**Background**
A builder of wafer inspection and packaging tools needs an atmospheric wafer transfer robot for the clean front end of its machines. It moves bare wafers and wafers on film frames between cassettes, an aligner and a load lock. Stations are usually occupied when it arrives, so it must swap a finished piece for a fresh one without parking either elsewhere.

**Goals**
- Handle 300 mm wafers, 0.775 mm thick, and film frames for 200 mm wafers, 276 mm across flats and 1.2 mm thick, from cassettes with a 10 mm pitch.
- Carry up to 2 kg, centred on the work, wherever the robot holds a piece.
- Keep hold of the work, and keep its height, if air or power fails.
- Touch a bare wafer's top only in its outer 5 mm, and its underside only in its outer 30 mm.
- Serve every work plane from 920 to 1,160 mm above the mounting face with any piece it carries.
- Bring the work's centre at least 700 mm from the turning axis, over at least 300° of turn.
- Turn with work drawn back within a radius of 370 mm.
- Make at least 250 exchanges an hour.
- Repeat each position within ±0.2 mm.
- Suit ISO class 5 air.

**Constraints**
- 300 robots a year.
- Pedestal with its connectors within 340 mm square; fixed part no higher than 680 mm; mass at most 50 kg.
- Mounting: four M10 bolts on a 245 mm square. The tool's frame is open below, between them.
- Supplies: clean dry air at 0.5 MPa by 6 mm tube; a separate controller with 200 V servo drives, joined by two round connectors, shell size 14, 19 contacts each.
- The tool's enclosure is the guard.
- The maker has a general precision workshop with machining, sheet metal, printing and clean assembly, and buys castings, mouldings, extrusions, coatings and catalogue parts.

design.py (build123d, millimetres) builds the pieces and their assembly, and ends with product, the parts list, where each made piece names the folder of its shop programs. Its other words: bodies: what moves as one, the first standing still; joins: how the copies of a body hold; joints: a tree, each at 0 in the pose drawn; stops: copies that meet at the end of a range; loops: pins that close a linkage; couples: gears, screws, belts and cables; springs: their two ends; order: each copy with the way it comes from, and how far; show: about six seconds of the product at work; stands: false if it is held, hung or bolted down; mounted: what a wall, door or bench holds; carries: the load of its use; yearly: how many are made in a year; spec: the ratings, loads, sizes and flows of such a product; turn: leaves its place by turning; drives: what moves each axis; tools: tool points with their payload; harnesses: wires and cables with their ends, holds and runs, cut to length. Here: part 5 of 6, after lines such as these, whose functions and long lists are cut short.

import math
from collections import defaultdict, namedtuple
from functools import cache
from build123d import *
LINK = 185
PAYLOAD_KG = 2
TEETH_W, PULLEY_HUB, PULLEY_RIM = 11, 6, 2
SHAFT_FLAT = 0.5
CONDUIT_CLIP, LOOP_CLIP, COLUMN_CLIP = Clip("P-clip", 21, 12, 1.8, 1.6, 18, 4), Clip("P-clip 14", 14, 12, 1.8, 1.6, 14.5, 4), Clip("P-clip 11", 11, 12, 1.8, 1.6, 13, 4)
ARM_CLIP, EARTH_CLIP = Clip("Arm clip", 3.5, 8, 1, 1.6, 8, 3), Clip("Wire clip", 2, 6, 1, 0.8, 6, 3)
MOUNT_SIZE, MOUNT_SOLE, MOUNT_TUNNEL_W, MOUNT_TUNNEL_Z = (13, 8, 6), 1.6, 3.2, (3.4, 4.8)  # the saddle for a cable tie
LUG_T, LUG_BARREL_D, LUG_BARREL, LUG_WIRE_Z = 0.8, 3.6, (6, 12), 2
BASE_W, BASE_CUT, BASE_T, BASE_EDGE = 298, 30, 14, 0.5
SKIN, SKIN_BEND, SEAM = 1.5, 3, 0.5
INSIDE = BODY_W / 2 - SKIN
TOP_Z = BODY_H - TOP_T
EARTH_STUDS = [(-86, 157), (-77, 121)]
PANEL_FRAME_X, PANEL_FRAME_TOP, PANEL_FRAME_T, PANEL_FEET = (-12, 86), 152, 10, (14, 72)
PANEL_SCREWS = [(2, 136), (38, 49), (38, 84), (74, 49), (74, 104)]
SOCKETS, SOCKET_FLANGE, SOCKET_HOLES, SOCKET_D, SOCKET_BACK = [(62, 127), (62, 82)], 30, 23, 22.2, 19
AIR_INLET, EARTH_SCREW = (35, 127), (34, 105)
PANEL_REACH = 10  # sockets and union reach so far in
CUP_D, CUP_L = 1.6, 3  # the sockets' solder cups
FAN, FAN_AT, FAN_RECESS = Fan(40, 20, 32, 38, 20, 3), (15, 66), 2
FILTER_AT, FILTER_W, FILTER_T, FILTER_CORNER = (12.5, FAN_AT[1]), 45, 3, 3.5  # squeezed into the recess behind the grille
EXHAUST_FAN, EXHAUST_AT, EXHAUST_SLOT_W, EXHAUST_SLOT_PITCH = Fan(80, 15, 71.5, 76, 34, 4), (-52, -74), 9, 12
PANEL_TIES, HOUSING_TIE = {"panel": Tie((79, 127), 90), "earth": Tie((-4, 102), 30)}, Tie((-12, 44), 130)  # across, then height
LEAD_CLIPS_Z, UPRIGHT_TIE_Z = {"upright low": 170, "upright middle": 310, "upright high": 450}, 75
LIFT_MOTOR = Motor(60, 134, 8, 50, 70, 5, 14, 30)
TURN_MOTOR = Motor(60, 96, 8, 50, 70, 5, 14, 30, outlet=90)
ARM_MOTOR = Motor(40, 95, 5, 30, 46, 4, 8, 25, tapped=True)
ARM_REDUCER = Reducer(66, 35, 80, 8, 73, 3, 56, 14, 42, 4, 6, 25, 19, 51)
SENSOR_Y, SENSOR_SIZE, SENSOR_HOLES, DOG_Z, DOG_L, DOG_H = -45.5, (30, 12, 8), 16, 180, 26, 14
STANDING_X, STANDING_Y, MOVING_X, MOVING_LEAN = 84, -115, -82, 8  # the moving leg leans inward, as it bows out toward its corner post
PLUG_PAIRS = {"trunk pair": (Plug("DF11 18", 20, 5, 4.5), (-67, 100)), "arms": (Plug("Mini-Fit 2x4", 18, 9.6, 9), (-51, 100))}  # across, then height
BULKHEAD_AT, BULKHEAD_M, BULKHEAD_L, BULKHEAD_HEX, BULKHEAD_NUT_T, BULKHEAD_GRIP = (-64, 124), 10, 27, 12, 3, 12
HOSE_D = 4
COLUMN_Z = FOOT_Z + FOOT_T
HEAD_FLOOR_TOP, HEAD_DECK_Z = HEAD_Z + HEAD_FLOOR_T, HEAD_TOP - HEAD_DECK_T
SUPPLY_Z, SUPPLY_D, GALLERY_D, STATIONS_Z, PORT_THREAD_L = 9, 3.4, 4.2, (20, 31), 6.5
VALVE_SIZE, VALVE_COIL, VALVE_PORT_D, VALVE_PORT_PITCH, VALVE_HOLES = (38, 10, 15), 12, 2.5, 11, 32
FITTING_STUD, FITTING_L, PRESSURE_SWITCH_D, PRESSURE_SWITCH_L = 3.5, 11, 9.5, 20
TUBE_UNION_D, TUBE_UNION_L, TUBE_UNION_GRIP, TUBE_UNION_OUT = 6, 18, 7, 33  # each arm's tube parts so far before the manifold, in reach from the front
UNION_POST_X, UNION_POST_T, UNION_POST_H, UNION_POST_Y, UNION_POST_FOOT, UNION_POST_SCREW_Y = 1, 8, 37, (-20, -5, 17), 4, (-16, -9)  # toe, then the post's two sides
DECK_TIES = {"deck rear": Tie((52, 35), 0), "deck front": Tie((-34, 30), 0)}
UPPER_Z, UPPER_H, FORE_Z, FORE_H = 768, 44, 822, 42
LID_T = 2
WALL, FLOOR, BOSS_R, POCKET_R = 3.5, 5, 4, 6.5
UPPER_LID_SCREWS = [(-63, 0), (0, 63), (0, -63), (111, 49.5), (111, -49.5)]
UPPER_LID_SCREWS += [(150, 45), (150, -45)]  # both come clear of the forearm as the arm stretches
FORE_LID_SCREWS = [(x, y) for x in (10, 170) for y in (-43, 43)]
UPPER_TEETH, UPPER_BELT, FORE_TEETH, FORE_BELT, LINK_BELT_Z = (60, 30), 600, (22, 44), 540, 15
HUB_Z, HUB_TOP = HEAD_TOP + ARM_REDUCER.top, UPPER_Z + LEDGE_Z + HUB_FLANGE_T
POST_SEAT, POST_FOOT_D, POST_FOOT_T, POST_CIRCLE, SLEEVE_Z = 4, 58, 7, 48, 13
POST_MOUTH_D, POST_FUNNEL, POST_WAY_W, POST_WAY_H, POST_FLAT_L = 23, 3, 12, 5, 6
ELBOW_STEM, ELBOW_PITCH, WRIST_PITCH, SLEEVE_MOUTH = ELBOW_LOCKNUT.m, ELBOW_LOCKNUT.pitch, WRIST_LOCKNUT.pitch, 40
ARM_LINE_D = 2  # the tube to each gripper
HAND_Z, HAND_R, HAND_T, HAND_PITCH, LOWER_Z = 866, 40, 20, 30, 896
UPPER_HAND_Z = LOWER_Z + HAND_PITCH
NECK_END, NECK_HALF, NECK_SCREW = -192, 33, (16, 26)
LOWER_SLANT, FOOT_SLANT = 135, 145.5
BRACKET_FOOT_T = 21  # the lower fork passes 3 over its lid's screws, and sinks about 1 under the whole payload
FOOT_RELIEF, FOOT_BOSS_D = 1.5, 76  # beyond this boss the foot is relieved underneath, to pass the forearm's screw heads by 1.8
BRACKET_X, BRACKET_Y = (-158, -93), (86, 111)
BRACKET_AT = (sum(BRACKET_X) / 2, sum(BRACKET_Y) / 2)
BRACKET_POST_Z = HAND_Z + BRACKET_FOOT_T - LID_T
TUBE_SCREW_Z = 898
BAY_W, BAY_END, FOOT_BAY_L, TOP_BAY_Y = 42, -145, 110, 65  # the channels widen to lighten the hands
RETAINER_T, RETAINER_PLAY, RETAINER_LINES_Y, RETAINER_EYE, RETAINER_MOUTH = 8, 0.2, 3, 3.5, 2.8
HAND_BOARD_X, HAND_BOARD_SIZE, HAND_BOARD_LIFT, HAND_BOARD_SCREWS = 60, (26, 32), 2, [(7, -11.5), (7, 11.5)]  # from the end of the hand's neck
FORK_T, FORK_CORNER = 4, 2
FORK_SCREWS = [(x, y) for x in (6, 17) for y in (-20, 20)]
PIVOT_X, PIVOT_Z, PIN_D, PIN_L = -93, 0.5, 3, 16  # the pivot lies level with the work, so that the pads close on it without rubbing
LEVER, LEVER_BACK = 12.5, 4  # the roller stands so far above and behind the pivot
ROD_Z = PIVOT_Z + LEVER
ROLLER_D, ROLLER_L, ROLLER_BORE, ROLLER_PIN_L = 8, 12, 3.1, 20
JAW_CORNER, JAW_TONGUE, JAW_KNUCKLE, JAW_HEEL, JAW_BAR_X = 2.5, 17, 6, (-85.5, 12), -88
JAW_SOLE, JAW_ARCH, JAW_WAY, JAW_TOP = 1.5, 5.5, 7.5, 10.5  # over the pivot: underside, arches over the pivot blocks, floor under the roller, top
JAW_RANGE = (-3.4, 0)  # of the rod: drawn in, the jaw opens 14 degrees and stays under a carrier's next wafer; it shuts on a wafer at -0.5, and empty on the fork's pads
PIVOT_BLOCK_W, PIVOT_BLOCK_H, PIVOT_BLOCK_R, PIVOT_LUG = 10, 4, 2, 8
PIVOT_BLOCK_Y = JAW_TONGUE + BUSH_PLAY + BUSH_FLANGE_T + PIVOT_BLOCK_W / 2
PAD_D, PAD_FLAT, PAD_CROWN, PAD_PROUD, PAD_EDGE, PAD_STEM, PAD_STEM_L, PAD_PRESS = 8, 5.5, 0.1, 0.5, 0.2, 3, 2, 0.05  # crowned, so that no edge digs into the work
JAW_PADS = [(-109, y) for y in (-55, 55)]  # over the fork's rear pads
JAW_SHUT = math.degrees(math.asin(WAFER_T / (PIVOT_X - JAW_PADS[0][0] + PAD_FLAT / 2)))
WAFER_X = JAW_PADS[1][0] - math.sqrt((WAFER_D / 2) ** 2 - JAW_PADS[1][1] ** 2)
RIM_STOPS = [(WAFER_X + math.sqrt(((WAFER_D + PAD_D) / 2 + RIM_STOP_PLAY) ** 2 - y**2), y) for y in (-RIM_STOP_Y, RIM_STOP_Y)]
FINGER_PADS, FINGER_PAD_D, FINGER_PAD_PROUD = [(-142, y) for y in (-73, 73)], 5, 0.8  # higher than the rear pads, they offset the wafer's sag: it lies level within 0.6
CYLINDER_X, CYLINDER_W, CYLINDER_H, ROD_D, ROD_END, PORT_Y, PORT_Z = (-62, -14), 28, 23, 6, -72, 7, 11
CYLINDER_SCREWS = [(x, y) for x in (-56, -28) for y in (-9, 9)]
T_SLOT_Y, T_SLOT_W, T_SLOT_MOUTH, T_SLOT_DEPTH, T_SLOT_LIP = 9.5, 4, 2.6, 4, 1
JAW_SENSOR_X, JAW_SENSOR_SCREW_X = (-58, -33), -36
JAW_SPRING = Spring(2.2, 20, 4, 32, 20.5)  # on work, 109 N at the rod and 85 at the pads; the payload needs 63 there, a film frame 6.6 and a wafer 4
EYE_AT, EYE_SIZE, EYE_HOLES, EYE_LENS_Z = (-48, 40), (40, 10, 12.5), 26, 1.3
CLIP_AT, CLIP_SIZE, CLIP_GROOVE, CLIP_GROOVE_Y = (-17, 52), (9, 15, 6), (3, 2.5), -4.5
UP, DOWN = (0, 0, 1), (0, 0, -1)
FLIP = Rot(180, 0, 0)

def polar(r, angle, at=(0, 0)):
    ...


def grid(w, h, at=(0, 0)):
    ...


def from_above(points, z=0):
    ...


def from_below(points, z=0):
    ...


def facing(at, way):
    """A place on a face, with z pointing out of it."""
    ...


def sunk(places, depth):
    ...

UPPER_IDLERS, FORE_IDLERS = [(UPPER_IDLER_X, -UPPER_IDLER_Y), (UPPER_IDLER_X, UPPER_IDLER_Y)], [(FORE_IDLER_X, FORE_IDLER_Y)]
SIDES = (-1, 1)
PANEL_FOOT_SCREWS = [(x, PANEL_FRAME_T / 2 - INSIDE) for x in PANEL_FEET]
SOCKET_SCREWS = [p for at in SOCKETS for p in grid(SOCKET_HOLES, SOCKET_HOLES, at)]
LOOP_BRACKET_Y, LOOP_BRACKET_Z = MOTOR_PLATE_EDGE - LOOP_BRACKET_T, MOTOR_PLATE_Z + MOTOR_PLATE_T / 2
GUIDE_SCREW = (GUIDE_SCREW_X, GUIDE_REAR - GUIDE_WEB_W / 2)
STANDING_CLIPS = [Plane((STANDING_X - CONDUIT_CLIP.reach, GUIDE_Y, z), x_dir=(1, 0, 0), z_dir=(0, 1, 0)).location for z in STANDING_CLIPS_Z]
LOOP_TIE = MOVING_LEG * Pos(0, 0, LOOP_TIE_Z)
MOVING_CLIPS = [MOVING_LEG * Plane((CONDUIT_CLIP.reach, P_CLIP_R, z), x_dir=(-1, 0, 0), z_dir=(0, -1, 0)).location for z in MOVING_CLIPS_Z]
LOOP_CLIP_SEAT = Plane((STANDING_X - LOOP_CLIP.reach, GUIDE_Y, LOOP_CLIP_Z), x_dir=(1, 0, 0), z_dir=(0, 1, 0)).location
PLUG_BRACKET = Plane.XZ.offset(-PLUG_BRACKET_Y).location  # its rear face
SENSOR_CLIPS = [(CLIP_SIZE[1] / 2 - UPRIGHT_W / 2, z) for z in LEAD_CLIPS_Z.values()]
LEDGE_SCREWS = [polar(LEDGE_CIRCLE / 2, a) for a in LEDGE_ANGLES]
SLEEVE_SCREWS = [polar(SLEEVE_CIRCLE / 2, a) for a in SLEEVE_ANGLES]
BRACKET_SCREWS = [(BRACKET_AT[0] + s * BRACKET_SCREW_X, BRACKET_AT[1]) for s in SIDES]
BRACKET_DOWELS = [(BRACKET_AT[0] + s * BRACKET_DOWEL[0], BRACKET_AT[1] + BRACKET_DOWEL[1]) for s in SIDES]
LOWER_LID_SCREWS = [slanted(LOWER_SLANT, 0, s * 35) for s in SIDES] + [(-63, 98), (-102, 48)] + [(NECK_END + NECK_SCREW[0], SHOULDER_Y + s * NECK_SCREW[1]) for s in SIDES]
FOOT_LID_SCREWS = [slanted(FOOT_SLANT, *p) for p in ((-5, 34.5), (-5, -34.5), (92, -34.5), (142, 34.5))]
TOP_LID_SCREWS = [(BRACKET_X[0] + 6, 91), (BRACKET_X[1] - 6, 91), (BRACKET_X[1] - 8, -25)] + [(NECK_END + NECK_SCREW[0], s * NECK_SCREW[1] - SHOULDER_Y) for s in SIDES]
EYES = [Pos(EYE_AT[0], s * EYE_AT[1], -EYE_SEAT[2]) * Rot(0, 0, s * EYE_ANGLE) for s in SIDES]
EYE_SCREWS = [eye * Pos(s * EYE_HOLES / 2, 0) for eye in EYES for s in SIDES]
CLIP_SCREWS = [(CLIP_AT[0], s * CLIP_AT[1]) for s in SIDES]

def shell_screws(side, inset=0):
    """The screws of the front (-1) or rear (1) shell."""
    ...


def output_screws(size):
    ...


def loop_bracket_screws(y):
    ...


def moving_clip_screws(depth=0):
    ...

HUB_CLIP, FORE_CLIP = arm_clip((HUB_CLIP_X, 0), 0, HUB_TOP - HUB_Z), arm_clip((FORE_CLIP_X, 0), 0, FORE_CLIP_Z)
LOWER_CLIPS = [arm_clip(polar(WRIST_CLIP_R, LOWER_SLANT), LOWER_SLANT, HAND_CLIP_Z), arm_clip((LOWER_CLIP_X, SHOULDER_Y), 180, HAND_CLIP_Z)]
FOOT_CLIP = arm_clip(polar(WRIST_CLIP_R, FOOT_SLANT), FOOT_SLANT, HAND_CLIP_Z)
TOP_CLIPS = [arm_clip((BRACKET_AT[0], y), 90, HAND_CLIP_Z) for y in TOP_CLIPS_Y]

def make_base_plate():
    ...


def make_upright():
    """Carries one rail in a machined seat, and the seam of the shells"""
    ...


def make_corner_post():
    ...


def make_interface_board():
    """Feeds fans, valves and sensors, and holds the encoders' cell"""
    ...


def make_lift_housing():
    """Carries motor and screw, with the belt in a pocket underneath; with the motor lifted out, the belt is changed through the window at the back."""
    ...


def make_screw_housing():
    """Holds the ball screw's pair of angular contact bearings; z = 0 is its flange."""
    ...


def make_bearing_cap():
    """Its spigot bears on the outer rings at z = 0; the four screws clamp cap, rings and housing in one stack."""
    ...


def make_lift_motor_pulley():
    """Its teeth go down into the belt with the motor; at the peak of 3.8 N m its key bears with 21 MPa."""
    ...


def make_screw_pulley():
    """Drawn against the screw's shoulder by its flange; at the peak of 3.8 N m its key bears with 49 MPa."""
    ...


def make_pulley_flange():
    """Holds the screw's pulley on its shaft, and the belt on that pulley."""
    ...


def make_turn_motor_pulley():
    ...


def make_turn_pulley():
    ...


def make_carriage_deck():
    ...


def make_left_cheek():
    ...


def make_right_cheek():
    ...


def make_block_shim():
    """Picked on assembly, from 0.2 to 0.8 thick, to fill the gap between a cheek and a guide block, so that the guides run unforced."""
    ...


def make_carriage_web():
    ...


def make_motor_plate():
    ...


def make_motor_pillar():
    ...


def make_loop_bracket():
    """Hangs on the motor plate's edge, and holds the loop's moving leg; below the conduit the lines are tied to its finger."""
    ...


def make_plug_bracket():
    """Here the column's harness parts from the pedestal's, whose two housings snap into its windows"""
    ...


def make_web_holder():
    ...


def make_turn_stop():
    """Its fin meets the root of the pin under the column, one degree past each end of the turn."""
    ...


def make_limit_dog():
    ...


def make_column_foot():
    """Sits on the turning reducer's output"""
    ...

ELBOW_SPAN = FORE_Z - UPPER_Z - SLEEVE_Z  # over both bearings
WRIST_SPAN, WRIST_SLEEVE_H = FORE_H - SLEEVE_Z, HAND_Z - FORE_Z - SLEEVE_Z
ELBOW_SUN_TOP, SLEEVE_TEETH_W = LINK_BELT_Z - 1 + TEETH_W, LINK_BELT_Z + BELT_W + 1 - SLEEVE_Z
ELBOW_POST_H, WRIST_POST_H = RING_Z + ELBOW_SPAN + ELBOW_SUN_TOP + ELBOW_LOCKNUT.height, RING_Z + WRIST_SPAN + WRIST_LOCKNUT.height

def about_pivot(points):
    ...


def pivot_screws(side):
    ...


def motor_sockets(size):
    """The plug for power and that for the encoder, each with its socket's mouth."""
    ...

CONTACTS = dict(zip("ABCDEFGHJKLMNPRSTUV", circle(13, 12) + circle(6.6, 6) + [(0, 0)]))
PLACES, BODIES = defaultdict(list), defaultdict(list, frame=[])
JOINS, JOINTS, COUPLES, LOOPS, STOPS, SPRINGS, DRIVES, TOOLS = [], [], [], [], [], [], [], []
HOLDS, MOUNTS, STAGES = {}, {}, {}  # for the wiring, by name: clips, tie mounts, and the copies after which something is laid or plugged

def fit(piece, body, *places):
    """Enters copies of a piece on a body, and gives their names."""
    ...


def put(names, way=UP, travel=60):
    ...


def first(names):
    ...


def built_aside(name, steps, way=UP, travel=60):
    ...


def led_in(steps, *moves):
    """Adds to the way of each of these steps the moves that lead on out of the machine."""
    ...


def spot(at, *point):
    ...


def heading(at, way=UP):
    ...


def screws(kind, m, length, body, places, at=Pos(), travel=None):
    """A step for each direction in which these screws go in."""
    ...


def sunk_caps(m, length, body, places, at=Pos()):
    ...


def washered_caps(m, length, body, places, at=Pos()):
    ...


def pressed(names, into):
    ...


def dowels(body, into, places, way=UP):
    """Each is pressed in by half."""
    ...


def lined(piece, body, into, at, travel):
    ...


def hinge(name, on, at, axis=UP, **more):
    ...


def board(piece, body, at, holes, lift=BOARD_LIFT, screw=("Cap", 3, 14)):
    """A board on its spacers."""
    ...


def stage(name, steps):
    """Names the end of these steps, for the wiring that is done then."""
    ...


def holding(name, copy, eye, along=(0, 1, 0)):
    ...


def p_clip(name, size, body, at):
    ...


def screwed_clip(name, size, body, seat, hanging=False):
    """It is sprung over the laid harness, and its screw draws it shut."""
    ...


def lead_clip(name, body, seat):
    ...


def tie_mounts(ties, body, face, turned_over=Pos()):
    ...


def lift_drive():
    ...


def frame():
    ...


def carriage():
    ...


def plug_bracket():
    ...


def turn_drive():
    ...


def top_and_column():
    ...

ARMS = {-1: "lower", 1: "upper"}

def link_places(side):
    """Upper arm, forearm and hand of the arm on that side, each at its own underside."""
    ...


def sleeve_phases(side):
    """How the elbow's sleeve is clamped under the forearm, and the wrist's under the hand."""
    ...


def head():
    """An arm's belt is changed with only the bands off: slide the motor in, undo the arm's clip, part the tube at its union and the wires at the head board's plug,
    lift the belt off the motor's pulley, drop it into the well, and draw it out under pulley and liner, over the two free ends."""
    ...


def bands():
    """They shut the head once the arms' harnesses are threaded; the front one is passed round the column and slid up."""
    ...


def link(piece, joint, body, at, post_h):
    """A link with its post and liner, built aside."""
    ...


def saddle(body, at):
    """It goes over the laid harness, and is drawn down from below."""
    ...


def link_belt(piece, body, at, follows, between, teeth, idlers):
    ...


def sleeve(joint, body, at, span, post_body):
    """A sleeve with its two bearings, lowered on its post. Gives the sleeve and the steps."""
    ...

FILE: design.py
def arm(side):
    shoulder, elbow, wrist = (f"{ARMS[side]} {joint}" for joint in ("shoulder", "elbow", "wrist"))
    (upper, fore, hand), (elbow_phase, wrist_phase) = link_places(side), sleeve_phases(side)
    # Elbow and wrist don't turn all round: each follows its belt, which the link before it carries round a standing sun, through 244 and 122 degrees
    hinge(elbow, shoulder, fore, (0, 0, side))
    hinge(wrist, elbow, hand, (0, 0, side))

    steps = link("Upper arm", "Elbow", shoulder, upper, ELBOW_POST_H)
    wheel, more = sleeve("Elbow", elbow, fore * elbow_phase * Pos(0, 0, -ELBOW_SPAN), ELBOW_SPAN, shoulder)
    steps += more + link_belt("Upper arm belt", shoulder, upper, elbow, [wheel, f"Shoulder sun-{1 + (side > 0)}"], UPPER_TEETH, UPPER_IDLERS)
    hub, hub_top = fit("Shoulder hub", shoulder, upper * Pos(0, 0, HUB_Z - UPPER_Z)), HUB_TOP - UPPER_Z
    steps += put(hub, UP, 45) + screws("Cap", 4, 40, shoulder, from_above(output_screws(ARM_REDUCER), hub_top), upper)
    steps += screws("Cap", 4, 16, shoulder, from_above(LEDGE_SCREWS, hub_top), upper) + lined("Shoulder liner", shoulder, hub[0], upper * Pos(0, 0, hub_top), 110)
    steps += screwed_clip(f"{shoulder} clip", ARM_CLIP, shoulder, upper * Pos(0, 0, HUB_Z - UPPER_Z) * HUB_CLIP) + saddle(shoulder, upper)
    steps += put(fit("Upper arm lid", shoulder, upper * Pos(0, 0, UPPER_H - LID_T)), UP, 50) + screws("Button", 3, 8, shoulder, from_above(UPPER_LID_SCREWS, UPPER_H), upper)

    steps += link("Forearm", "Wrist", elbow, fore, WRIST_POST_H) + washered_caps(4, 16, elbow, from_above(SLEEVE_SCREWS, FLOOR), fore * elbow_phase)
    seat = upper * Pos(LINK, 0, FORE_Z - UPPER_Z)
    sun = fit("Elbow sun", shoulder, seat)
    flat = facing((ELBOW_STEM / 2 - SHAFT_FLAT + 8, 0, ELBOW_SUN_TOP - TEETH_W - PULLEY_HUB / 2), (1, 0, 0))
    steps += put(sun, UP, 45) + put(fit("Elbow locknut", shoulder, seat * Pos(0, 0, ELBOW_SUN_TOP)), UP, 20) + screws("Set", 3, 8, shoulder, [flat], seat, 13)
    wheel, more = sleeve("Wrist", wrist, hand * wrist_phase * Pos(0, 0, -WRIST_SLEEVE_H), WRIST_SPAN, elbow)
    steps += more + put(fit("Wrist locknut", elbow, fore * Pos(LINK, 0, FORE_H)), UP, 15)
    steps += link_belt("Forearm belt", elbow, fore, wrist, [wheel, sun[0]], FORE_TEETH, FORE_IDLERS)
    steps += screwed_clip(f"{elbow} clip", ARM_CLIP, elbow, fore * FORE_CLIP) + saddle(elbow, fore)
    return steps + put(fit("Forearm lid", elbow, fore * Pos(0, 0, FORE_H - LID_T)), UP, 50) + screws("Button", 3, 8, elbow, from_above(FORE_LID_SCREWS, FORE_H), fore)


def gripper_place(side):
    return Pos(link_places(side)[2].position.X + NECK_END, 0, LOWER_Z if side < 0 else UPPER_HAND_Z)


def gripper(side):
    """Built aside and screwed under the hand's neck."""
    wrist, rod, jaw = (f"{ARMS[side]} {joint}" for joint in ("wrist", "clamp", "jaw"))
    at = gripper_place(side)
    placed = lambda places: [at * place for place in places]
    fork = fit("Fork", wrist, at)
    rests = [name for piece, points in (("Pad", JAW_PADS), ("Finger pad", FINGER_PADS), ("Rim stop", RIM_STOPS)) for name in fit(piece, wrist, *placed(from_above(points)))]
    steps = first(fork) + put(pressed(rests, fork[0]), UP, 10)
    pivot = at * Pos(PIVOT_X, 0, PIVOT_Z)
    shut = pivot * Rot(0, -JAW_SHUT, 0)
    crank, axle = fit("Jaw", jaw, shut), shut * facing((LEVER_BACK, 0, LEVER), (0, 1, 0))
    tips = pressed(fit("Jaw pad", jaw, *[shut * place for place in from_below(about_pivot(JAW_PADS), JAW_SOLE)]), crank[0])
    aside = first(crank) + put(tips, heading(shut, DOWN), 10) + put(fit("Roller", jaw, axle * Pos(0, 0, -ROLLER_L / 2)), UP, 10)
    aside += put(pressed(fit(f"Dowel {PIN_D}x{ROLLER_PIN_L}", jaw, axle * Pos(0, 0, -ROLLER_PIN_L / 2)), crank[0]), (0, -1, 0), ROLLER_PIN_L)
    for s, piece in zip(SIDES, ("Left pivot block", "Right pivot block")):
        out, inward = (0, s, 0), (0, -s, 0)
        aside += put(pressed(fit(f"Dowel {PIN_D}x{PIN_L}", jaw, pivot * facing((0, s * (JAW_TONGUE - PIN_L / 2), 0), out)), crank[0]), out, PIN_L)
        bracket = fit(piece, wrist, at)
        bush = fit("Pivot bush", wrist, pivot * facing((0, s * (PIVOT_BLOCK_Y - PIVOT_BLOCK_W / 2), 0), inward))
        aside.append({"group": f"{jaw} pivot {s:+}", "steps": first(bracket) + put(pressed(bush, bracket[0]), inward, 10)})
        aside.append({"put": [f"@{jaw} pivot {s:+}"], "path": [[0, s * (PIN_L / 2 + 1), 0], [0, 0, -15]]})  # up into the arch, then onto its pin
    steps += built_aside(jaw, aside, UP, 20) + screws("Button", 3, 8, wrist, from_above(pivot_screws(-1) + pivot_screws(1), PIVOT_BLOCK_H), at)
    unit = fit("Cylinder body", wrist, at) + fit("Cylinder rod", rod, at * facing((ROD_END, 0, ROD_Z), (1, 0, 0)))
    pusher = fit("Push block", rod, at * Plane((ROD_END, 0, ROD_Z), x_dir=DOWN, z_dir=(-1, 0, 0)).location)
    seat = at * facing((CYLINDER_X[0], 0, ROD_Z), (-1, 0, 0))
    spring = fit("Jaw spring", wrist, seat)
    aside = first(unit) + put(spring, (-1, 0, 0), 20) + put(pusher, (-1, 0, 0), 15)
    for s, piece in zip(SIDES, ("Vent filter", "Speed fitting")):  # air in front of the pistons opens the jaw
        aside += put(fit(piece, wrist, at * facing((CYLINDER_X[1], s * PORT_Y, PORT_Z), (1, 0, 0))), (1, 0, 0), 10)
    aside += put(fit("Jaw sensor", wrist, at), (1, 0, 0), 50) + screws("Set", 2, 4, wrist, [Pos(JAW_SENSOR_SCREW_X, -T_SLOT_Y, CYLINDER_H)], at)
    steps += built_aside(rod, aside, UP, 25) + screws("Countersunk", 3, 10, wrist, from_below(CYLINDER_SCREWS, -FORK_T), at)
    steps += put(fit("Wafer sensor", wrist, *placed(EYES)), UP, 15) + stage(f"{wrist} sensors", screws("Button", 3, 16, wrist, sunk(EYE_SCREWS, -EYE_SIZE[2]), at))
    for name, (x, y) in zip(("near", "far"), CLIP_SCREWS):
        steps += put(lead_clip(f"{ARMS[side]} {name} clip", wrist, at * Pos(x, y) * Rot(0, 0, 180 * (y < 0))), UP, 10)
    steps += screws("Button", 3, 10, wrist, from_above(CLIP_SCREWS, CLIP_SIZE[2]), at)
    steps += put(fit("Fork shim", wrist, at), UP, 10)

    JOINTS.append({"name": rod, "type": "slide", "on": wrist, "moves": rod, "at": spot(at, ROD_END, 0, ROD_Z), "axis": [-1, 0, 0], "range": list(JAW_RANGE)})
    hinge(jaw, wrist, pivot, (0, -1, 0))
    LOOPS.append({"between": [rod, jaw], "type": "slot", "at": spot(axle), "axis": [0, 1, 0], "along": list(UP)})
    STOPS.extend({"joint": rod, "at": end, "between": pair} for end, pair in zip(JAW_RANGE, (unit[::-1], [tips[0], rests[0]])))
    SPRINGS.append({"copy": spring[0], "from": [wrist, spot(seat)], "to": [rod, spot(seat, 0, 0, JAW_SPRING.fitted)]})
    DRIVES.append({"joint": rod, "by": unit, "rated": 172, "peak": 172, "speed": 40, "brake": False})  # twice bore 16 less the rod, at 0.5 MPa, against the spring's 105 to 135 N
    # The payload lies at the work's centre, 107 beyond the finger pads, and tips with 2.1 N m; the jaw, 33 behind them, holds 2.8.
    TOOLS.append({"on": fork[0], "at": spot(at, WAFER_X, 0, PAD_PROUD), "payload_kg": PAYLOAD_KG})
    return built_aside(f"{wrist} gripper", steps, (-1, 0, 0), 40) + screws("Countersunk", 4, 12, wrist, from_below(FORK_SCREWS, -FORK_T), at)


def hand_board(side):
    wrist = f"{ARMS[side]} wrist"
    return stage(wrist, board("Hand board", wrist, gripper_place(side) * Pos(HAND_BOARD_X, 0, FLOOR), HAND_BOARD_SCREWS, HAND_BOARD_LIFT, ("Button", 3, 8)))


def lower_hand():
    wrist, at, phase = "lower wrist", link_places(-1)[2], sleeve_phases(-1)[1]
    tray = at * Pos(0, 0, LOWER_Z - HAND_Z)
    steps = put(fit("Wrist riser", wrist, at * phase), UP, 10)
    steps += built_aside("lower hand", first(fit("Lower hand", wrist, tray)) + gripper(-1), UP, 20)
    steps += washered_caps(4, 45, wrist, from_above(SLEEVE_SCREWS, FLOOR), tray * phase) + hand_board(-1)
    for name, seat in zip(("lower wrist clip", "lower hand clip"), LOWER_CLIPS):
        steps += screwed_clip(name, ARM_CLIP, wrist, tray * seat)
    return steps + put(fit("Lower hand lid", wrist, tray * Pos(0, 0, HAND_T - LID_T)), UP, 10) + screws("Button", 3, 8, wrist, from_above(LOWER_LID_SCREWS, HAND_T), tray)


def upper_hand():
    wrist, at = "upper wrist", link_places(1)[2]
    foot, top = at * Pos(0, 0, BRACKET_POST_Z - HAND_Z), at * Pos(0, 0, UPPER_HAND_Z - HAND_Z)
    post, screw_z = fit("Bracket post", wrist, foot * Pos(*BRACKET_AT)), TUBE_SCREW_Z - HAND_Z
    aside = first(post) + dowels(wrist, post[0], [foot * q for q in from_below(BRACKET_DOWELS)], DOWN) + dowels(wrist, post[0], [top * q for q in from_above(BRACKET_DOWELS)])
    aside += put(fit("Bracket foot", wrist, at), DOWN, 10) + sunk_caps(5, 25, wrist, from_below(BRACKET_SCREWS, FOOT_RELIEF), at)
    steps = built_aside("bracket", aside, UP, 20) + washered_caps(4, 16, wrist, from_above(SLEEVE_SCREWS, FLOOR), at * sleeve_phases(1)[1])
    steps += screwed_clip("upper wrist clip", ARM_CLIP, wrist, at * FOOT_CLIP)
    steps += put(fit("Bracket foot lid", wrist, at * Pos(0, 0, BRACKET_FOOT_T - LID_T)), UP, 45) + screws("Button", 3, 8, wrist, from_above(FOOT_LID_SCREWS, BRACKET_FOOT_T), at)
    seat = at * Pos(BRACKET_AT[0], BRACKET_AT[1] - RETAINER_PLAY, screw_z)
    steps += put(holding("retainer", fit("Line retainer", wrist, seat), seat * Pos(0, RETAINER_LINES_Y), UP), UP, 40)
    steps += screws("Button", 3, 12, wrist, [facing((BRACKET_AT[0], BRACKET_Y[0], screw_z), (0, -1, 0))], at)
    steps += built_aside("upper hand", first(fit("Bracket top", wrist, top)) + gripper(1), UP, 20) + sunk_caps(5, 25, wrist, from_above(BRACKET_SCREWS, HAND_T - LID_T), top)
    steps += hand_board(1)
    for name, seat in zip(("upper post clip", "upper hand clip"), TOP_CLIPS):
        steps += screwed_clip(name, ARM_CLIP, wrist, top * seat)
    return steps + put(fit("Bracket top lid", wrist, top * Pos(0, 0, HAND_T - LID_T)), UP, 10) + screws("Button", 3, 8, wrist, from_above(TOP_LID_SCREWS, HAND_T), top)


CLIPS_WAY_Z = 330  # they are brought in above the carriage
GUIDE_CLIPS = list(zip(("loop clip", "standing mouth", "standing leg"), (LOOP_CLIP, CONDUIT_CLIP, CONDUIT_CLIP), [LOOP_CLIP_SEAT] + STANDING_CLIPS))

def loop_guide():
    guide = fit("Loop guide", "frame", Pos())
    steps = first(guide) + put(pressed(fit("Clinch stud", "frame", *sunk([seat for *_, seat in GUIDE_CLIPS], SKIN)), guide[0]), (0, -1, 0), 12)
    ends = from_above([GUIDE_SCREW], BASE_T + SKIN) + from_below([GUIDE_SCREW], TOP_Z - SKIN)
    return built_aside("loop guide", steps, (0, -1, 0), 50) + screws("Button", 3, 8, "frame", ends)


def loop_clips():
    """They are sprung over the laid harness at its marks."""
    steps, inward = [], (0, 1, 0)
    for name, size, seat in GUIDE_CLIPS:
        steps += led_in(put(p_clip(name, size, "frame", seat), inward, 10), (0, 0, CLIPS_WAY_Z - seat.position.Z), (-60, 0, 0), (0, -50, 0))
        steps += put(fit("Clip nut", "frame", seat * Pos(0, 0, size.ear)), inward, 10)
    eyes = [copy for name, at in zip(("moving mouth", "moving leg"), MOVING_CLIPS) for copy in p_clip(name, CONDUIT_CLIP, "lift", at)]
    aside = first(fit("Loop bracket", "lift", Pos())) + put(eyes, (-1, 0, 0), 15) + screws("Button", 4, 8, "lift", moving_clip_screws())
    steps += led_in(built_aside("loop bracket", aside, (0, -1, 0), 12), (0, 0, 30), (0, -40, 0))
    return steps + screws("Cap", 3, 10, "lift", loop_bracket_screws(LOOP_BRACKET_Y))


PANEL = Plane.XZ.offset(INSIDE).location
PANEL_LUGS = [PANEL * Pos(*EARTH_SCREW, -PANEL_FRAME_T - k * LUG_T) * FLIP * Rot(0, 0, 180 * k) for k in (0, 1)]
SHELL_LUG, SHELL_CLIP = (PANEL * at * Rot(0, 0, angle) for at, angle in zip(from_below(EARTH_STUDS), (90, 180)))


def panel_and_shells():
    out, inward = (0, -1, 0), (0, 1, 0)
    aside = first(fit("Panel frame", "frame", PANEL)) + put(fit("Filter", "frame", PANEL * Pos(*FILTER_AT, -FAN_RECESS)), out, 10)
    aside += put(fit("Connector panel", "frame", PANEL), out, 10)
    aside += screws("Button", 3, 8, "frame", from_above(PANEL_SCREWS, SKIN), PANEL) + screws("Button", 4, 20, "frame", from_above([EARTH_SCREW], SKIN), PANEL)
    for at in PANEL_LUGS:
        aside += put(fit("Ring lug M4", "frame", at), inward, 15)
    aside += put(fit("Lug nut", "frame", PANEL_LUGS[1] * Pos(0, 0, LUG_T)), inward, 10)
    for name, at in zip(("Motor socket", "Signal socket"), from_above(SOCKETS, SKIN)):
        aside += put(fit(name, "frame", PANEL * at), out, 25)
    aside += screws("Button", 3, 10, "frame", from_above(SOCKET_SCREWS, SKIN + 2), PANEL) + put(fit("Air union", "frame", PANEL * Pos(*AIR_INLET, SKIN)), out, 25)
    aside += put(fit("Fan", "frame", PANEL * Pos(*FAN_AT, -PANEL_FRAME_T) * FLIP), inward, 20)
    aside += screws("Cap", 3, 25, "frame", from_below(grid(FAN.holes, FAN.holes, FAN_AT), -PANEL_FRAME_T - FAN.thickness), PANEL)
    aside += stage("panel bench", tie_mounts(PANEL_TIES, "frame", PANEL * Pos(0, 0, -PANEL_FRAME_T), FLIP))
    steps = built_aside("panel", aside, out, 50) + stage("panel", sunk_caps(4, 16, "frame", from_below(PANEL_FOOT_SCREWS))) + loop_clips()
    aside = first(fit("Front shell", "frame", Pos())) + screws("Button", 3, 8, "frame", from_above(EARTH_STUDS, SKIN), PANEL)
    aside += put(fit("Ring lug M3", "frame", SHELL_LUG) + p_clip("shell clip", EARTH_CLIP, "frame", SHELL_CLIP), inward, 10)
    aside += put(fit("Earth nut", "frame", SHELL_LUG * Pos(0, 0, LUG_T), SHELL_CLIP * Pos(0, 0, EARTH_CLIP.ear)), inward, 10)
    steps += built_aside("front shell", aside, out, 160) + screws("Button", 3, 8, "frame", shell_screws(-1))
    return steps + put(fit("Rear shell", "frame", Pos()), inward, 140) + screws("Button", 3, 8, "frame", shell_screws(1))


# Belts are tensioned before each lid, band or shell goes on
ORDER = first(fit("Base plate", "frame", Pos())) + lift_drive() + frame() + carriage() + plug_bracket() + turn_drive() + top_and_column() + head()
ORDER += arm(-1) + arm(1) + lower_hand() + upper_hand() + bands() + loop_guide() + panel_and_shells()


# ======================================================================== wiring
# The controller stands apart on 220 V, 10 A, with the servo drives, their overload protection and the stop circuit,
#   which takes the torque off all four motors and drops the lift's brake.
# Motor socket, 200 V three-phase with earth: lift 2.8 A and its 24 V brake, turn 1.6 A, each arm 1.1 A; one cable with an earth core from it to each motor,
#   and an earth wire to a lug on the panel's M4 screw; a second lug there leads on to the front shell's stud.
#   Plates, shells, column and head are left bare under their screws, which carry the earth on to them.
# Signal socket, 24 V 1 A and four serial encoder channels: one cable to the interface board (fuse, 5 V converter, 3.6 V back-up cell), and from there
#   to the lift and turn encoders, both fans, both limit sensors, and a trunk to the head board, which serves both arm encoders,
#   the two valves, the pressure switch and, by four wires through each arm, the two hand boards.
#   On each of these two wafer sensors report the work in the jaw, and map a carrier as the lift runs, and the jaw sensor reports open, holding or shut empty.
#   An arm goes out empty only with its jaw open, and carries work only while its jaw reads holding.
# Every solder cup has a shrink sleeve. The screens of the signal cable, the trunk and the turn encoder's cable are bared on the two metal saddles;
#   the trunk's goes on through contact 17 of its plug pair, and each encoder cable's ends on contact 6 of its motor's plug.
# Air union, 0.5 MPa: a 4 mm tube to the manifold, and a 2 mm tube from there to each gripper's cylinder. Air opens a jaw and its spring shuts it,
#   so the work stays held when air or current fails; the pressure switch stops the robot under 0.45 MPa, where a jaw may no longer open.
# Six lines cross to the carriage in a corrugated conduit, which rolls in an upright U; four go on through the turning reducer, and twist between two clips, 493 apart.
# An arm's harness twists along each joint's axis, most in the elbow: 122 degrees either way over 85, which shears the tube's skin by 2.5%.

HEAD_SIGNALS = ["LOWER+", "LOWER-", "UPPER+", "UPPER-", "VALVE1", "VALVE2", "WAFER1", "JAW1", "WAFER2", "JAW2", "PRESSURE"]
TRUNK = ["+5V", "BACKUP", *HEAD_SIGNALS, "GND", "+24V", "GND"]
INPUT = ["VIN", "GND", "TURN+", "TURN-", "LIFT+", "LIFT-", *HEAD_SIGNALS, "LIMIT1", "LIMIT2", "GND"]
CORE_COLOURS = ("white brown green yellow grey pink blue red black violet grey-pink red-blue white-green brown-green white-yellow yellow-brown "
                "white-grey grey-brown white-pink").split()  # DIN 47100

Cable = namedtuple("Cable", "kind d")
LIFT_CABLE, TURN_CABLE, ARM_CABLE = Cable("6x0.5 servo cable 300 V", 6.7), Cable("4x0.34 robot cable 300 V", 5.2), Cable("4x0.25 robot cable 300 V", 4.8)
INPUT_CABLE, TRUNK_CABLE = Cable("20x0.08 screened cable, twisted pairs", 6.3), Cable("16x0.08 screened robot cable, twisted pairs", 5.8)
ENCODER_CABLE, SENSOR_CABLE = Cable("6x0.08 screened robot cable, twisted pairs", 4.3), Cable("3x0.08 PUR cable", CLIP_GROOVE[1])
JAW_CABLE, SWITCH_CABLE = Cable("3x0.05 PUR cable", 2.2), Cable("2x0.14 PUR cable", 2.5)
SUPPLY_TUBE, ARM_TUBE = Cable("PU hose 4x2.5", HOSE_D), Cable("PU hose 2x1.2", ARM_LINE_D)
CONDUIT = "conduit 16"
MOTOR_AMPS = {"LIFT": 2.8, "TURN": 1.6, "LOWER": 1.1, "UPPER": 1.1}
BRAKE_AMPS, ENCODER_AMPS, VALVE_AMPS, SENSOR_AMPS, HAND_AMPS, SIGNAL_AMPS = 0.3, 0.085, 0.02, 0.02, 0.05, 0.01
BASE_BOARD, HEAD_BOARD = "Interface board-1", "Head board-1"
MARKED = {"keyed": "a marker sleeve behind the plug names its socket"}


def end(on, by, mouth, **more):
    """An end that leaves a copy along the z of its mouth, with its pins along x."""
    return {"on": on, "by": by, "at": spot(mouth), "out": heading(mouth), "row": heading(mouth, (1, 0, 0)), **more}


def end_on(piece, k, by, mouth, **more):
    """The same on copy k of a piece, with the mouth in the piece's coordinates."""
    return end(f"{piece}-{k}", by, PLACES[piece][k - 1] * mouth, **more)


def header(board_copy, ref, **more):
    return {"board": board_copy, "ref": ref, **more}


def motor_plug(name, size, socket, k=1, **more):
    plug, mouth = motor_sockets(size)[socket]
    return end_on(f"{name} motor case", k, plug.by, mouth, **more)


def solder_cups(piece):
    back = PLACES[piece][0] * Pos(0, 0, -PANEL_REACH - CUP_L)
    return end(f"{piece}-1", "solder", back * FLIP, pins={letter: spot(back, *at) for letter, at in CONTACTS.items()})


def earth_lug(stud, m, k, **more):
    mouth = PLACES[f"Ring lug M{m}"][k - 1] * facing((LUG_BARREL[1], 0, LUG_WIRE_Z), (1, 0, 0))
    return end(stud, f"ring M{m}", mouth, drawn=f"Ring lug M{m}-{k}", **more)


def bracket_ends(other, turned_over, **more):
    """One harness's side of the two plug pairs and of the union in the plug bracket."""
    ends = {name: end("Plug bracket-1", plug.by, PLUG_BRACKET * Pos(*at) * Rot(0, 0, 90) * turned_over, mates=f"{other}.{name}", **more) for name, (plug, at) in PLUG_PAIRS.items()}
    return ends | {"union": end_on("Bulkhead union", 1, "fitting", turned_over * Pos(0, 0, BULKHEAD_L / 2), **more)}


def jacket_end(x, y):
    """Over the head floor's opening a screened cable's jacket ends, and its cores arch over to the board."""
    return {"by": "strip", "body": "turn", "at": [x, y, HEAD_FLOOR_TOP + 4], "along": UP}


def clipped(*names):
    return {name: HOLDS[name] for name in names}


def tied(d, *names):
    """Ties round a bundle of that diameter, each on its mount."""
    return {name: {"tie": copy, "at": spot(seat, 0, 0, MOUNT_SIZE[2] + d / 2), "along": heading(seat, (0, 1, 0))} for name, (copy, seat) in MOUNTS.items() if name in names}


def via(at, *points):
    return [spot(at, *point) for point in points]


def cable(size, start, stop, cores=(), start_pins=range(1, 21), stop_pins=range(1, 21)):
    """Its cores are (net, colour, amps), in the order of the pins."""
    listed = [[net, str(a), str(b), colour, amps] for (net, colour, amps), a, b in zip(cores, start_pins, stop_pins)]
    return {"kind": size.kind, "d": size.d, "from": start, "to": stop} | ({"cores": listed} if cores else {})


def wires(size, start, stop, cores):
    return [[net, f"{start}.{pin}", f"{stop}.{pin}", f"{size} {colour}", amps] for pin, (net, colour, amps) in enumerate(cores, 1)]


def motor_cores(axis):
    return [(f"{axis}_{phase}", colour, MOTOR_AMPS[axis]) for phase, colour in zip("UVW", ("red", "white", "black"))] + [("PE", "green-yellow", 0)]


def signal_cores(nets, amps):
    return [(net, colour, amps.get(net, SIGNAL_AMPS)) for net, colour in zip(nets, CORE_COLOURS)]


def encoder_cores(axis):
    return [("+5V", "white", ENCODER_AMPS), ("GND", "brown", ENCODER_AMPS), ("BACKUP", "grey", SIGNAL_AMPS), (f"{axis}+", "green", SIGNAL_AMPS), (f"{axis}-", "yellow", SIGNAL_AMPS)]


def sensor_cores(signal):
    return [("+24V", "brown", SENSOR_AMPS), (signal, "black", SIGNAL_AMPS), ("GND", "blue", SENSOR_AMPS)]


def pair(feed, back, amps):
    return [(feed, "red", amps), (back, "black", amps)]


TRUNK_CORES = signal_cores(TRUNK, {"+5V": 2 * ENCODER_AMPS, "+24V": 0.11, "GND": 0.16})


def pedestal_harness():
    """Soldered to the motor socket on the bench, it goes in with the panel: along the base to the lift's motor, and through the loop to the carriage."""
    later = {"after": STAGES["panel"]}
    brake = [("BRAKE+", "brown", BRAKE_AMPS), ("BRAKE-", "grey", BRAKE_AMPS)]
    finger = {"tie": "Loop bracket-1", "at": spot(LOOP_TIE), "along": heading(LOOP_TIE)}
    return {
        "name": "Pedestal", "after": STAGES["panel bench"],
        "ends": {"socket": solder_cups("Motor socket"), "lug": earth_lug("Button screw M4x20-1", 4, 1), "air": end_on("Air union", 1, "fitting", Pos(0, 0, -PANEL_REACH) * FLIP),
                 "J3": header(BASE_BOARD, "J3", **later), "J4": header(BASE_BOARD, "J4", **later), "lift motor": motor_plug("Lift", LIFT_MOTOR, "power", **later),
                 "turn motor": motor_plug("Turn", TURN_MOTOR, "power", **later), "turn encoder": motor_plug("Turn", TURN_MOTOR, "encoder", **later), **bracket_ends("Column", Pos(), **later)},
        "holds": tied(LIFT_CABLE.d, "lift front", "lift side", "lift rear", "housing") | tied(8.6, "trunk", "panel")
                 | clipped("loop clip", "standing mouth", "standing leg", "moving leg", "moving mouth") | {"finger": finger},
        "runs": [["socket", 35, "lug"],
                 ["socket", 92, "lift front", 100, "lift side", 54, "lift rear", 52, "housing", 116, "lift motor"],
                 ["socket", 103, "loop clip"], ["air", 110, "loop clip"], ["J3", 87, "trunk"], ["J4", 78, "trunk", 90, "panel", 79, "loop clip", 45, "standing mouth"],
                 {"via": ["standing mouth", 40, "standing leg", 476, [0, STANDING_Y, 410], "moving leg", 13, "moving mouth"], "cover": CONDUIT},
                 ["moving mouth", 14, "finger", 103, "trunk pair"], ["finger", 102, "arms"], ["finger", 86, "union"], ["finger", 80, "turn motor"], ["finger", 90, "turn encoder"]],
        "wires": [["PE", "socket.V", "lug.1", "0.5 mm2 green-yellow"]],
        "cables": [cable(LIFT_CABLE, "socket", "lift motor", motor_cores("LIFT") + brake, "ABCNTU"), cable(TURN_CABLE, "socket", "turn motor", motor_cores("TURN"), "DEFP"),
                   cable(ARM_CABLE, "socket", "arms", motor_cores("LOWER"), "GHJR"), cable(ARM_CABLE, "socket", "arms", motor_cores("UPPER"), "KLMS", "5678"),
                   cable(ENCODER_CABLE, "J3", "turn encoder", encoder_cores("TURN")), cable(TRUNK_CABLE, "J4", "trunk pair", TRUNK_CORES), cable(SUPPLY_TUBE, "air", "union")],
    }


def panel_harnesses():
    """What else hangs on the panel: the signal cable, the fan's leads, and the earth wire to the front shell."""
    bench, later = {"after": STAGES["panel bench"]}, {"after": STAGES["panel"]}
    fan = facing((-13, FAN.width / 2, FAN.thickness - 4), (0, 1, 0))
    return [
        {"name": "Signals", **bench, "ends": {"socket": solder_cups("Signal socket"), "J1": header(BASE_BOARD, "J1", **later)}, "holds": tied(INPUT_CABLE.d, "signals"),
         "runs": [["socket", 63, "signals", 98, "J1"]], "cables": [cable(INPUT_CABLE, "socket", "J1", signal_cores(INPUT, {"VIN": 0.55, "GND": 0.55}), CONTACTS)]},
        {"name": "Panel fan", **later, "ends": {"motor": end_on("Fan", 1, "lead", fan), "J5": header(BASE_BOARD, "J5")}, "holds": tied(2, "fan"),
         "runs": [{"via": ["motor", 57, "fan", 64, "J5"], "cover": "twisted"}], "wires": wires("AWG26", "J5", "motor", pair("+24V", "GND", 0.08))},
        {"name": "Shell earth", **bench, "ends": {"panel": earth_lug("Button screw M4x20-1", 4, 2), "shell": earth_lug("Front shell-1", 3, 1)},
         "holds": tied(EARTH_CLIP.bore, "earth") | clipped("shell clip"),
         "runs": [["panel", 28, "earth", 150, *via(PANEL, (-30, 70, -4), (-55, 45, -3), (-80, 70, -2)), "shell clip", 25, "shell"]], "wires": [["PE", "panel.1", "shell.1", "1 mm2 PTFE flex green-yellow"]]},
    ]


def base_harnesses():
    """Plugged into the interface board before the carriage goes in."""
    now, past_sensor = {"after": STAGES["base"]}, spot(PLACES["Limit sensor"][0], 0, -9, 2)
    outlet = facing((-SENSOR_SIZE[0] / 2, SENSOR_CLIPS[0][0] + CLIP_GROOVE_Y - SENSOR_Y, 2), (-1, 0, 0))
    fan = facing((28, EXHAUST_FAN.width / 2, EXHAUST_FAN.thickness - 4), (0, 1, 0))
    return [
        {"name": "Lift encoder", **now, "ends": {"J2": header(BASE_BOARD, "J2"), "encoder": motor_plug("Lift", LIFT_MOTOR, "encoder")},
         "runs": [["J2", 132, "encoder"]], "cables": [cable(ENCODER_CABLE, "J2", "encoder", encoder_cores("LIFT"))]},
        {"name": "Exhaust fan", **now, "ends": {"motor": end_on("Exhaust fan", 1, "lead", fan), "J8": header(BASE_BOARD, "J8")},
         "runs": [{"via": ["motor", 30, "J8"], "cover": "twisted"}], "wires": wires("AWG26", "J8", "motor", pair("+24V", "GND", 0.17))},
        {"name": "Limits", **now,
         "ends": {"lower": end_on("Limit sensor", 1, "lead", outlet), "upper": end_on("Limit sensor", 2, "lead", outlet),
                  "J6": header(BASE_BOARD, "J6", **MARKED), "J7": header(BASE_BOARD, "J7", **MARKED)},
         "holds": clipped(*LEAD_CLIPS_Z) | tied(2 * SENSOR_CABLE.d, "upright", "limits side", "limits board"),
         "runs": [["upper", 31, "upright high", 140, "upright middle", 140, "upright low", 98, past_sensor, "upright"], ["lower", 36, "upright", 65, "limits side", 37, "limits board"],
                  ["limits board", 52, "J6"], ["limits board", 67, "J7"]],
         "cables": [cable(SENSOR_CABLE, "J6", "lower", sensor_cores("LIMIT1")), cable(SENSOR_CABLE, "J7", "upper", sensor_cores("LIMIT2"))]},
    ]


def column_harness():
    """Fitted to the head on the bench; as the head is lowered, its plugs drop one by one through the turning reducer."""
    later = {"after": STAGES["head floor"]}
    return {
        "name": "Column", "after": STAGES["arm motors"],
        "ends": {**bracket_ends("Pedestal", FLIP, after=STAGES["panel"]),
                 "lower motor": motor_plug("Arm", ARM_MOTOR, "power", 1, **MARKED), "upper motor": motor_plug("Arm", ARM_MOTOR, "power", 2, **MARKED),
                 "jacket": jacket_end(-30, 0), "J1": header(HEAD_BOARD, "J1", **later), "inlet": end_on("Inlet fitting", 1, "fitting", Pos(0, 0, FITTING_L), **later)},
        "holds": clipped("web holder", "neck holder"),
        "runs": [["trunk pair", 124, "web holder"], ["arms", 97, "web holder"], ["union", 95, "web holder"], ["web holder", 493, [0, 0, COLUMN_Z], "neck holder"],
                 ["neck holder", 65, "lower motor"], ["neck holder", 65, "upper motor"],
                 ["neck holder", 67, "jacket", 50, "J1"], ["neck holder", 127, [UNION_POST_X, 0, HEAD_FLOOR_TOP + SUPPLY_Z], "inlet"]],
        "wires": wires("0.08 mm2", "jacket", "J1", TRUNK_CORES),
        "cables": [cable(ARM_CABLE, "arms", "lower motor", motor_cores("LOWER")), cable(ARM_CABLE, "arms", "upper motor", motor_cores("UPPER"), "5678"),
                   cable(TRUNK_CABLE, "trunk pair", "jacket", TRUNK_CORES), cable(SUPPLY_TUBE, "union", "inlet")],
    }


def valve_harness():
    """The valves' and the pressure switch's own leads, tied under the deck, where they cross the upper arm's belt."""
    coil = Plane((VALVE_SIZE[0] / 2 + VALVE_COIL, 0, 9), x_dir=UP, z_dir=(1, 0, 0)).location
    return {
        "name": "Valves", "after": STAGES["head deck"],
        "ends": {"lower": end_on("Valve", 1, "lead", coil, pitch=3), "upper": end_on("Valve", 2, "lead", coil, pitch=3),
                 "switch": end_on("Pressure switch", 1, "lead", Pos(0, 0, PRESSURE_SWITCH_L)),
                 "J6": header(HEAD_BOARD, "J6"), "J7": header(HEAD_BOARD, "J7", **MARKED), "J8": header(HEAD_BOARD, "J8", **MARKED)},
        "holds": tied(5, *DECK_TIES),
        "runs": [["lower", 34, "deck rear"], ["upper", 27, "deck rear"], ["switch", 83, "deck rear"], {"via": ["deck rear", 87, "deck front"], "cover": "spiral"},
                 ["deck front", 34, "J6"], ["deck front", 45, "J7"], ["deck front", 49, "J8"]],
        "wires": wires("AWG26", "J7", "lower", pair("VALVE1", "GND", VALVE_AMPS)) + wires("AWG26", "J8", "upper", pair("VALVE2", "GND", VALVE_AMPS)),
        "cables": [cable(SWITCH_CABLE, "J6", "switch", [("+24V", "brown", SIGNAL_AMPS), ("PRESSURE", "blue", SIGNAL_AMPS)])],
    }


def head_harnesses(side):
    """An arm's encoder cable, and the short tube from its valve to its union."""
    k, name, now, cores = 1 + (side > 0), ARMS[side].title(), {"after": STAGES["head floor"]}, encoder_cores(ARMS[side].upper())
    return [
        {"name": f"{name} encoder", "after": STAGES["arm motors"],
         "ends": {"encoder": motor_plug("Arm", ARM_MOTOR, "encoder", k), "jacket": jacket_end(-26, 11 * side), "board": header(HEAD_BOARD, f"J{1 + k}", **now)},
         "runs": [["encoder", 80, "jacket", 35, "board"]], "wires": wires("0.08 mm2", "jacket", "board", cores), "cables": [cable(ENCODER_CABLE, "encoder", "jacket", cores)]},
        {"name": f"{name} feed", **now, "ends": {"valve": end_on("Tube fitting", k, "fitting", Pos(0, 0, FITTING_L)), "union": end_on("Tube union", k, "fitting", FLIP)},
         "runs": [["valve", TUBE_UNION_OUT - FITTING_L, "union"]], "cables": [cable(ARM_TUBE, "valve", "union")]},
    ]


def arm_harness(side):
    """A tube and four fine wires in a braid, plugged and clipped in the open head; the bare end is threaded through shoulder, elbow and wrist as the arm is built."""
    k, arm, (upper, fore, hand) = 1 + (side > 0), ARMS[side], link_places(side)
    later = {"after": STAGES[f"{arm} wrist"]}
    names = [f"{arm} {name}" for name in ("head clip", "shoulder clip", "shoulder saddle", "elbow clip", "elbow saddle", "wrist clip", "hand clip")]
    in_head, on_hub, before_elbow, after_elbow, before_wrist, after_wrist, in_hand = names
    shoulder = via(upper, (0, 0, HEAD_FLOOR_TOP - UPPER_Z), (0, 0, HUB_TOP - UPPER_Z))
    elbow = via(upper, (LINK - POST_MOUTH_D / 2, 0, FLOOR + 2), (LINK, 0, SLEEVE_Z), (LINK, 0, POST_SEAT + ELBOW_POST_H))
    wrist = via(fore, (LINK - POST_MOUTH_D / 2, 0, FLOOR + 2), (LINK, 0, SLEEVE_Z), (LINK, 0, POST_SEAT + WRIST_POST_H))
    if side < 0:
        onward, to_union, to_board, to_cylinder = [170, *wrist, *via(hand, (0, 0, LOWER_Z - HAND_Z)), after_wrist, 76], 65, 23, 103
    else:
        foot = via(hand, *[(*polar(FOOT_BAY_L + more, FOOT_SLANT), FLOOR + 3) for more in (0, BAY_W / 2)])
        onward, to_union, to_board, to_cylinder = [145, *wrist, after_wrist, 135, *foot, "retainer", 90, "upper post clip", 87], 56, 45, 90
        names += ["retainer", "upper post clip"]
    cores = [("+24V", "red", HAND_AMPS), (f"WAFER{k}>WAFER", "white", SIGNAL_AMPS), (f"JAW{k}>JAW", "yellow", SIGNAL_AMPS), ("GND", "black", HAND_AMPS)]
    return {
        "name": f"{arm.title()} arm", "after": STAGES["head floor"],
        "ends": {"head": header(HEAD_BOARD, f"J{3 + k}"), "union": end_on("Tube union", k, "fitting", Pos(0, 0, TUBE_UNION_L)),
                 "hand": header(f"Hand board-{k}", "J1", fitted_in_place=True, **later), "cylinder": end_on("Speed fitting", k, "fitting", Pos(0, 0, FITTING_L), **later)},
        "holds": clipped(*names),
        "runs": [["head", 50, in_head], ["union", to_union, in_head],
                 {"via": [in_head, 198, *shoulder, on_hub, 107, before_elbow, 213, *elbow, after_elbow, 76, before_wrist, *onward, in_hand], "cover": "braid"},
                 [in_hand, to_board, "hand"], [in_hand, to_cylinder, "cylinder"]],
        "wires": wires("AWG28 PTFE flex", "head", "hand", cores), "cables": [cable(ARM_TUBE, "union", "cylinder")],
    }


def gripper_harnesses(side):
    """The three sensors' own leads, cut to length, to the hand board."""
    k, arm = 1 + (side > 0), ARMS[side]

    def lead(name, ref, size, sensor, *way):
        return {"name": f"{arm.title()} {name} sensor", "after": STAGES[f"{arm} wrist sensors"],
                "ends": {"sensor": sensor, "board": header(f"Hand board-{k}", ref, after=STAGES[f"{arm} wrist"], **MARKED)}, "holds": clipped(*[stop for stop in way if isinstance(stop, str)]),
                "runs": [["sensor", *way, "board"]], "cables": [cable(size, "board", "sensor", sensor_cores(name.upper()))]}

    slot = facing((JAW_SENSOR_X[1], -T_SLOT_Y, CYLINDER_H - (T_SLOT_DEPTH + T_SLOT_LIP) / 2), (1, 0, 0))
    leads = [lead("jaw", "J2", JAW_CABLE, end_on("Jaw sensor", k, "lead", slot), 82, spot(gripper_place(side) * slot, 0, 0, CYLINDER_X[1] - JAW_SENSOR_X[1] + 3))]
    for s, name, ref in zip(SIDES, ("near", "far"), ("J3", "J4")):
        sensor = end_on("Wafer sensor", 2 * k - (s < 0), "lead", facing((EYE_SIZE[0] / 2, 2.5 * s, 2.5), (1, 0, 0)))
        leads.append(lead(name, ref, SENSOR_CABLE, sensor, 12, f"{arm} {name} clip", 92, *via(gripper_place(side), (-4, s * 28, 3), (10, s * 9, 8))))
    return leads


HARNESSES = [pedestal_harness(), *panel_harnesses(), *base_harnesses(), column_harness(), valve_harness()]
HARNESSES += [harness for s in SIDES for harness in (*head_harnesses(s), arm_harness(s), *gripper_harnesses(s))]


if __name__ == "__main__":
    assembly = Compound(children=[
        *[at * make_base_plate() for at in PLACES["Base plate"]],  # Base plate
        *[at * make_screw_housing() for at in PLACES["Screw housing"]],  # Screw housing
        *[at * make_bearing_cap() for at in PLACES["Bearing cap"]],  # Bearing cap
        *[at * make_screw_pulley() for at in PLACES["Screw pulley"]],  # Screw pulley
        *[at * make_pulley_flange() for at in PLACES["Pulley flange"]],  # Pulley flange
        *[at * make_lift_housing() for at in PLACES["Lift housing"]],  # Lift housing
        *[at * make_lift_motor_pulley() for at in PLACES["Lift motor pulley"]],  # Lift motor pulley
        *[at * make_upright() for at in PLACES["Upright"]],  # Upright
        *[at * make_corner_post() for at in PLACES["Corner post"]],  # Corner post
        *[at * make_interface_board() for at in PLACES["Interface board"]],  # Interface board
        *[at * make_carriage_deck() for at in PLACES["Carriage deck"]],  # Carriage deck
        *[at * make_carriage_web() for at in PLACES["Carriage web"]],  # Carriage web
        *[at * make_left_cheek() for at in PLACES["Left cheek"]],  # Left cheek
        *[at * make_right_cheek() for at in PLACES["Right cheek"]],  # Right cheek
        *[at * make_block_shim() for at in PLACES["Block shim"]],  # Block shim
        *[at * make_limit_dog() for at in PLACES["Limit dog"]],  # Limit dog
        *[at * make_turn_stop() for at in PLACES["Turn stop"]],  # Turn stop
        *[at * make_web_holder() for at in PLACES["Web holder"]],  # Web holder
        *[at * make_turn_pulley() for at in PLACES["Turn pulley"]],  # Turn pulley
        *[at * make_turn_motor_pulley() for at in PLACES["Turn motor pulley"]],  # Turn motor pulley
        *[at * make_motor_plate() for at in PLACES["Motor plate"]],  # Motor plate
        *[at * make_motor_pillar() for at in PLACES["Motor pillar"]],  # Motor pillar
        *[at * make_loop_bracket() for at in PLACES["Loop bracket"]],  # Loop bracket
        *[at * make_plug_bracket() for at in PLACES["Plug bracket"]],  # Plug bracket
        *[at * make_column_foot() for at in PLACES["Column foot"]],  # Column foot
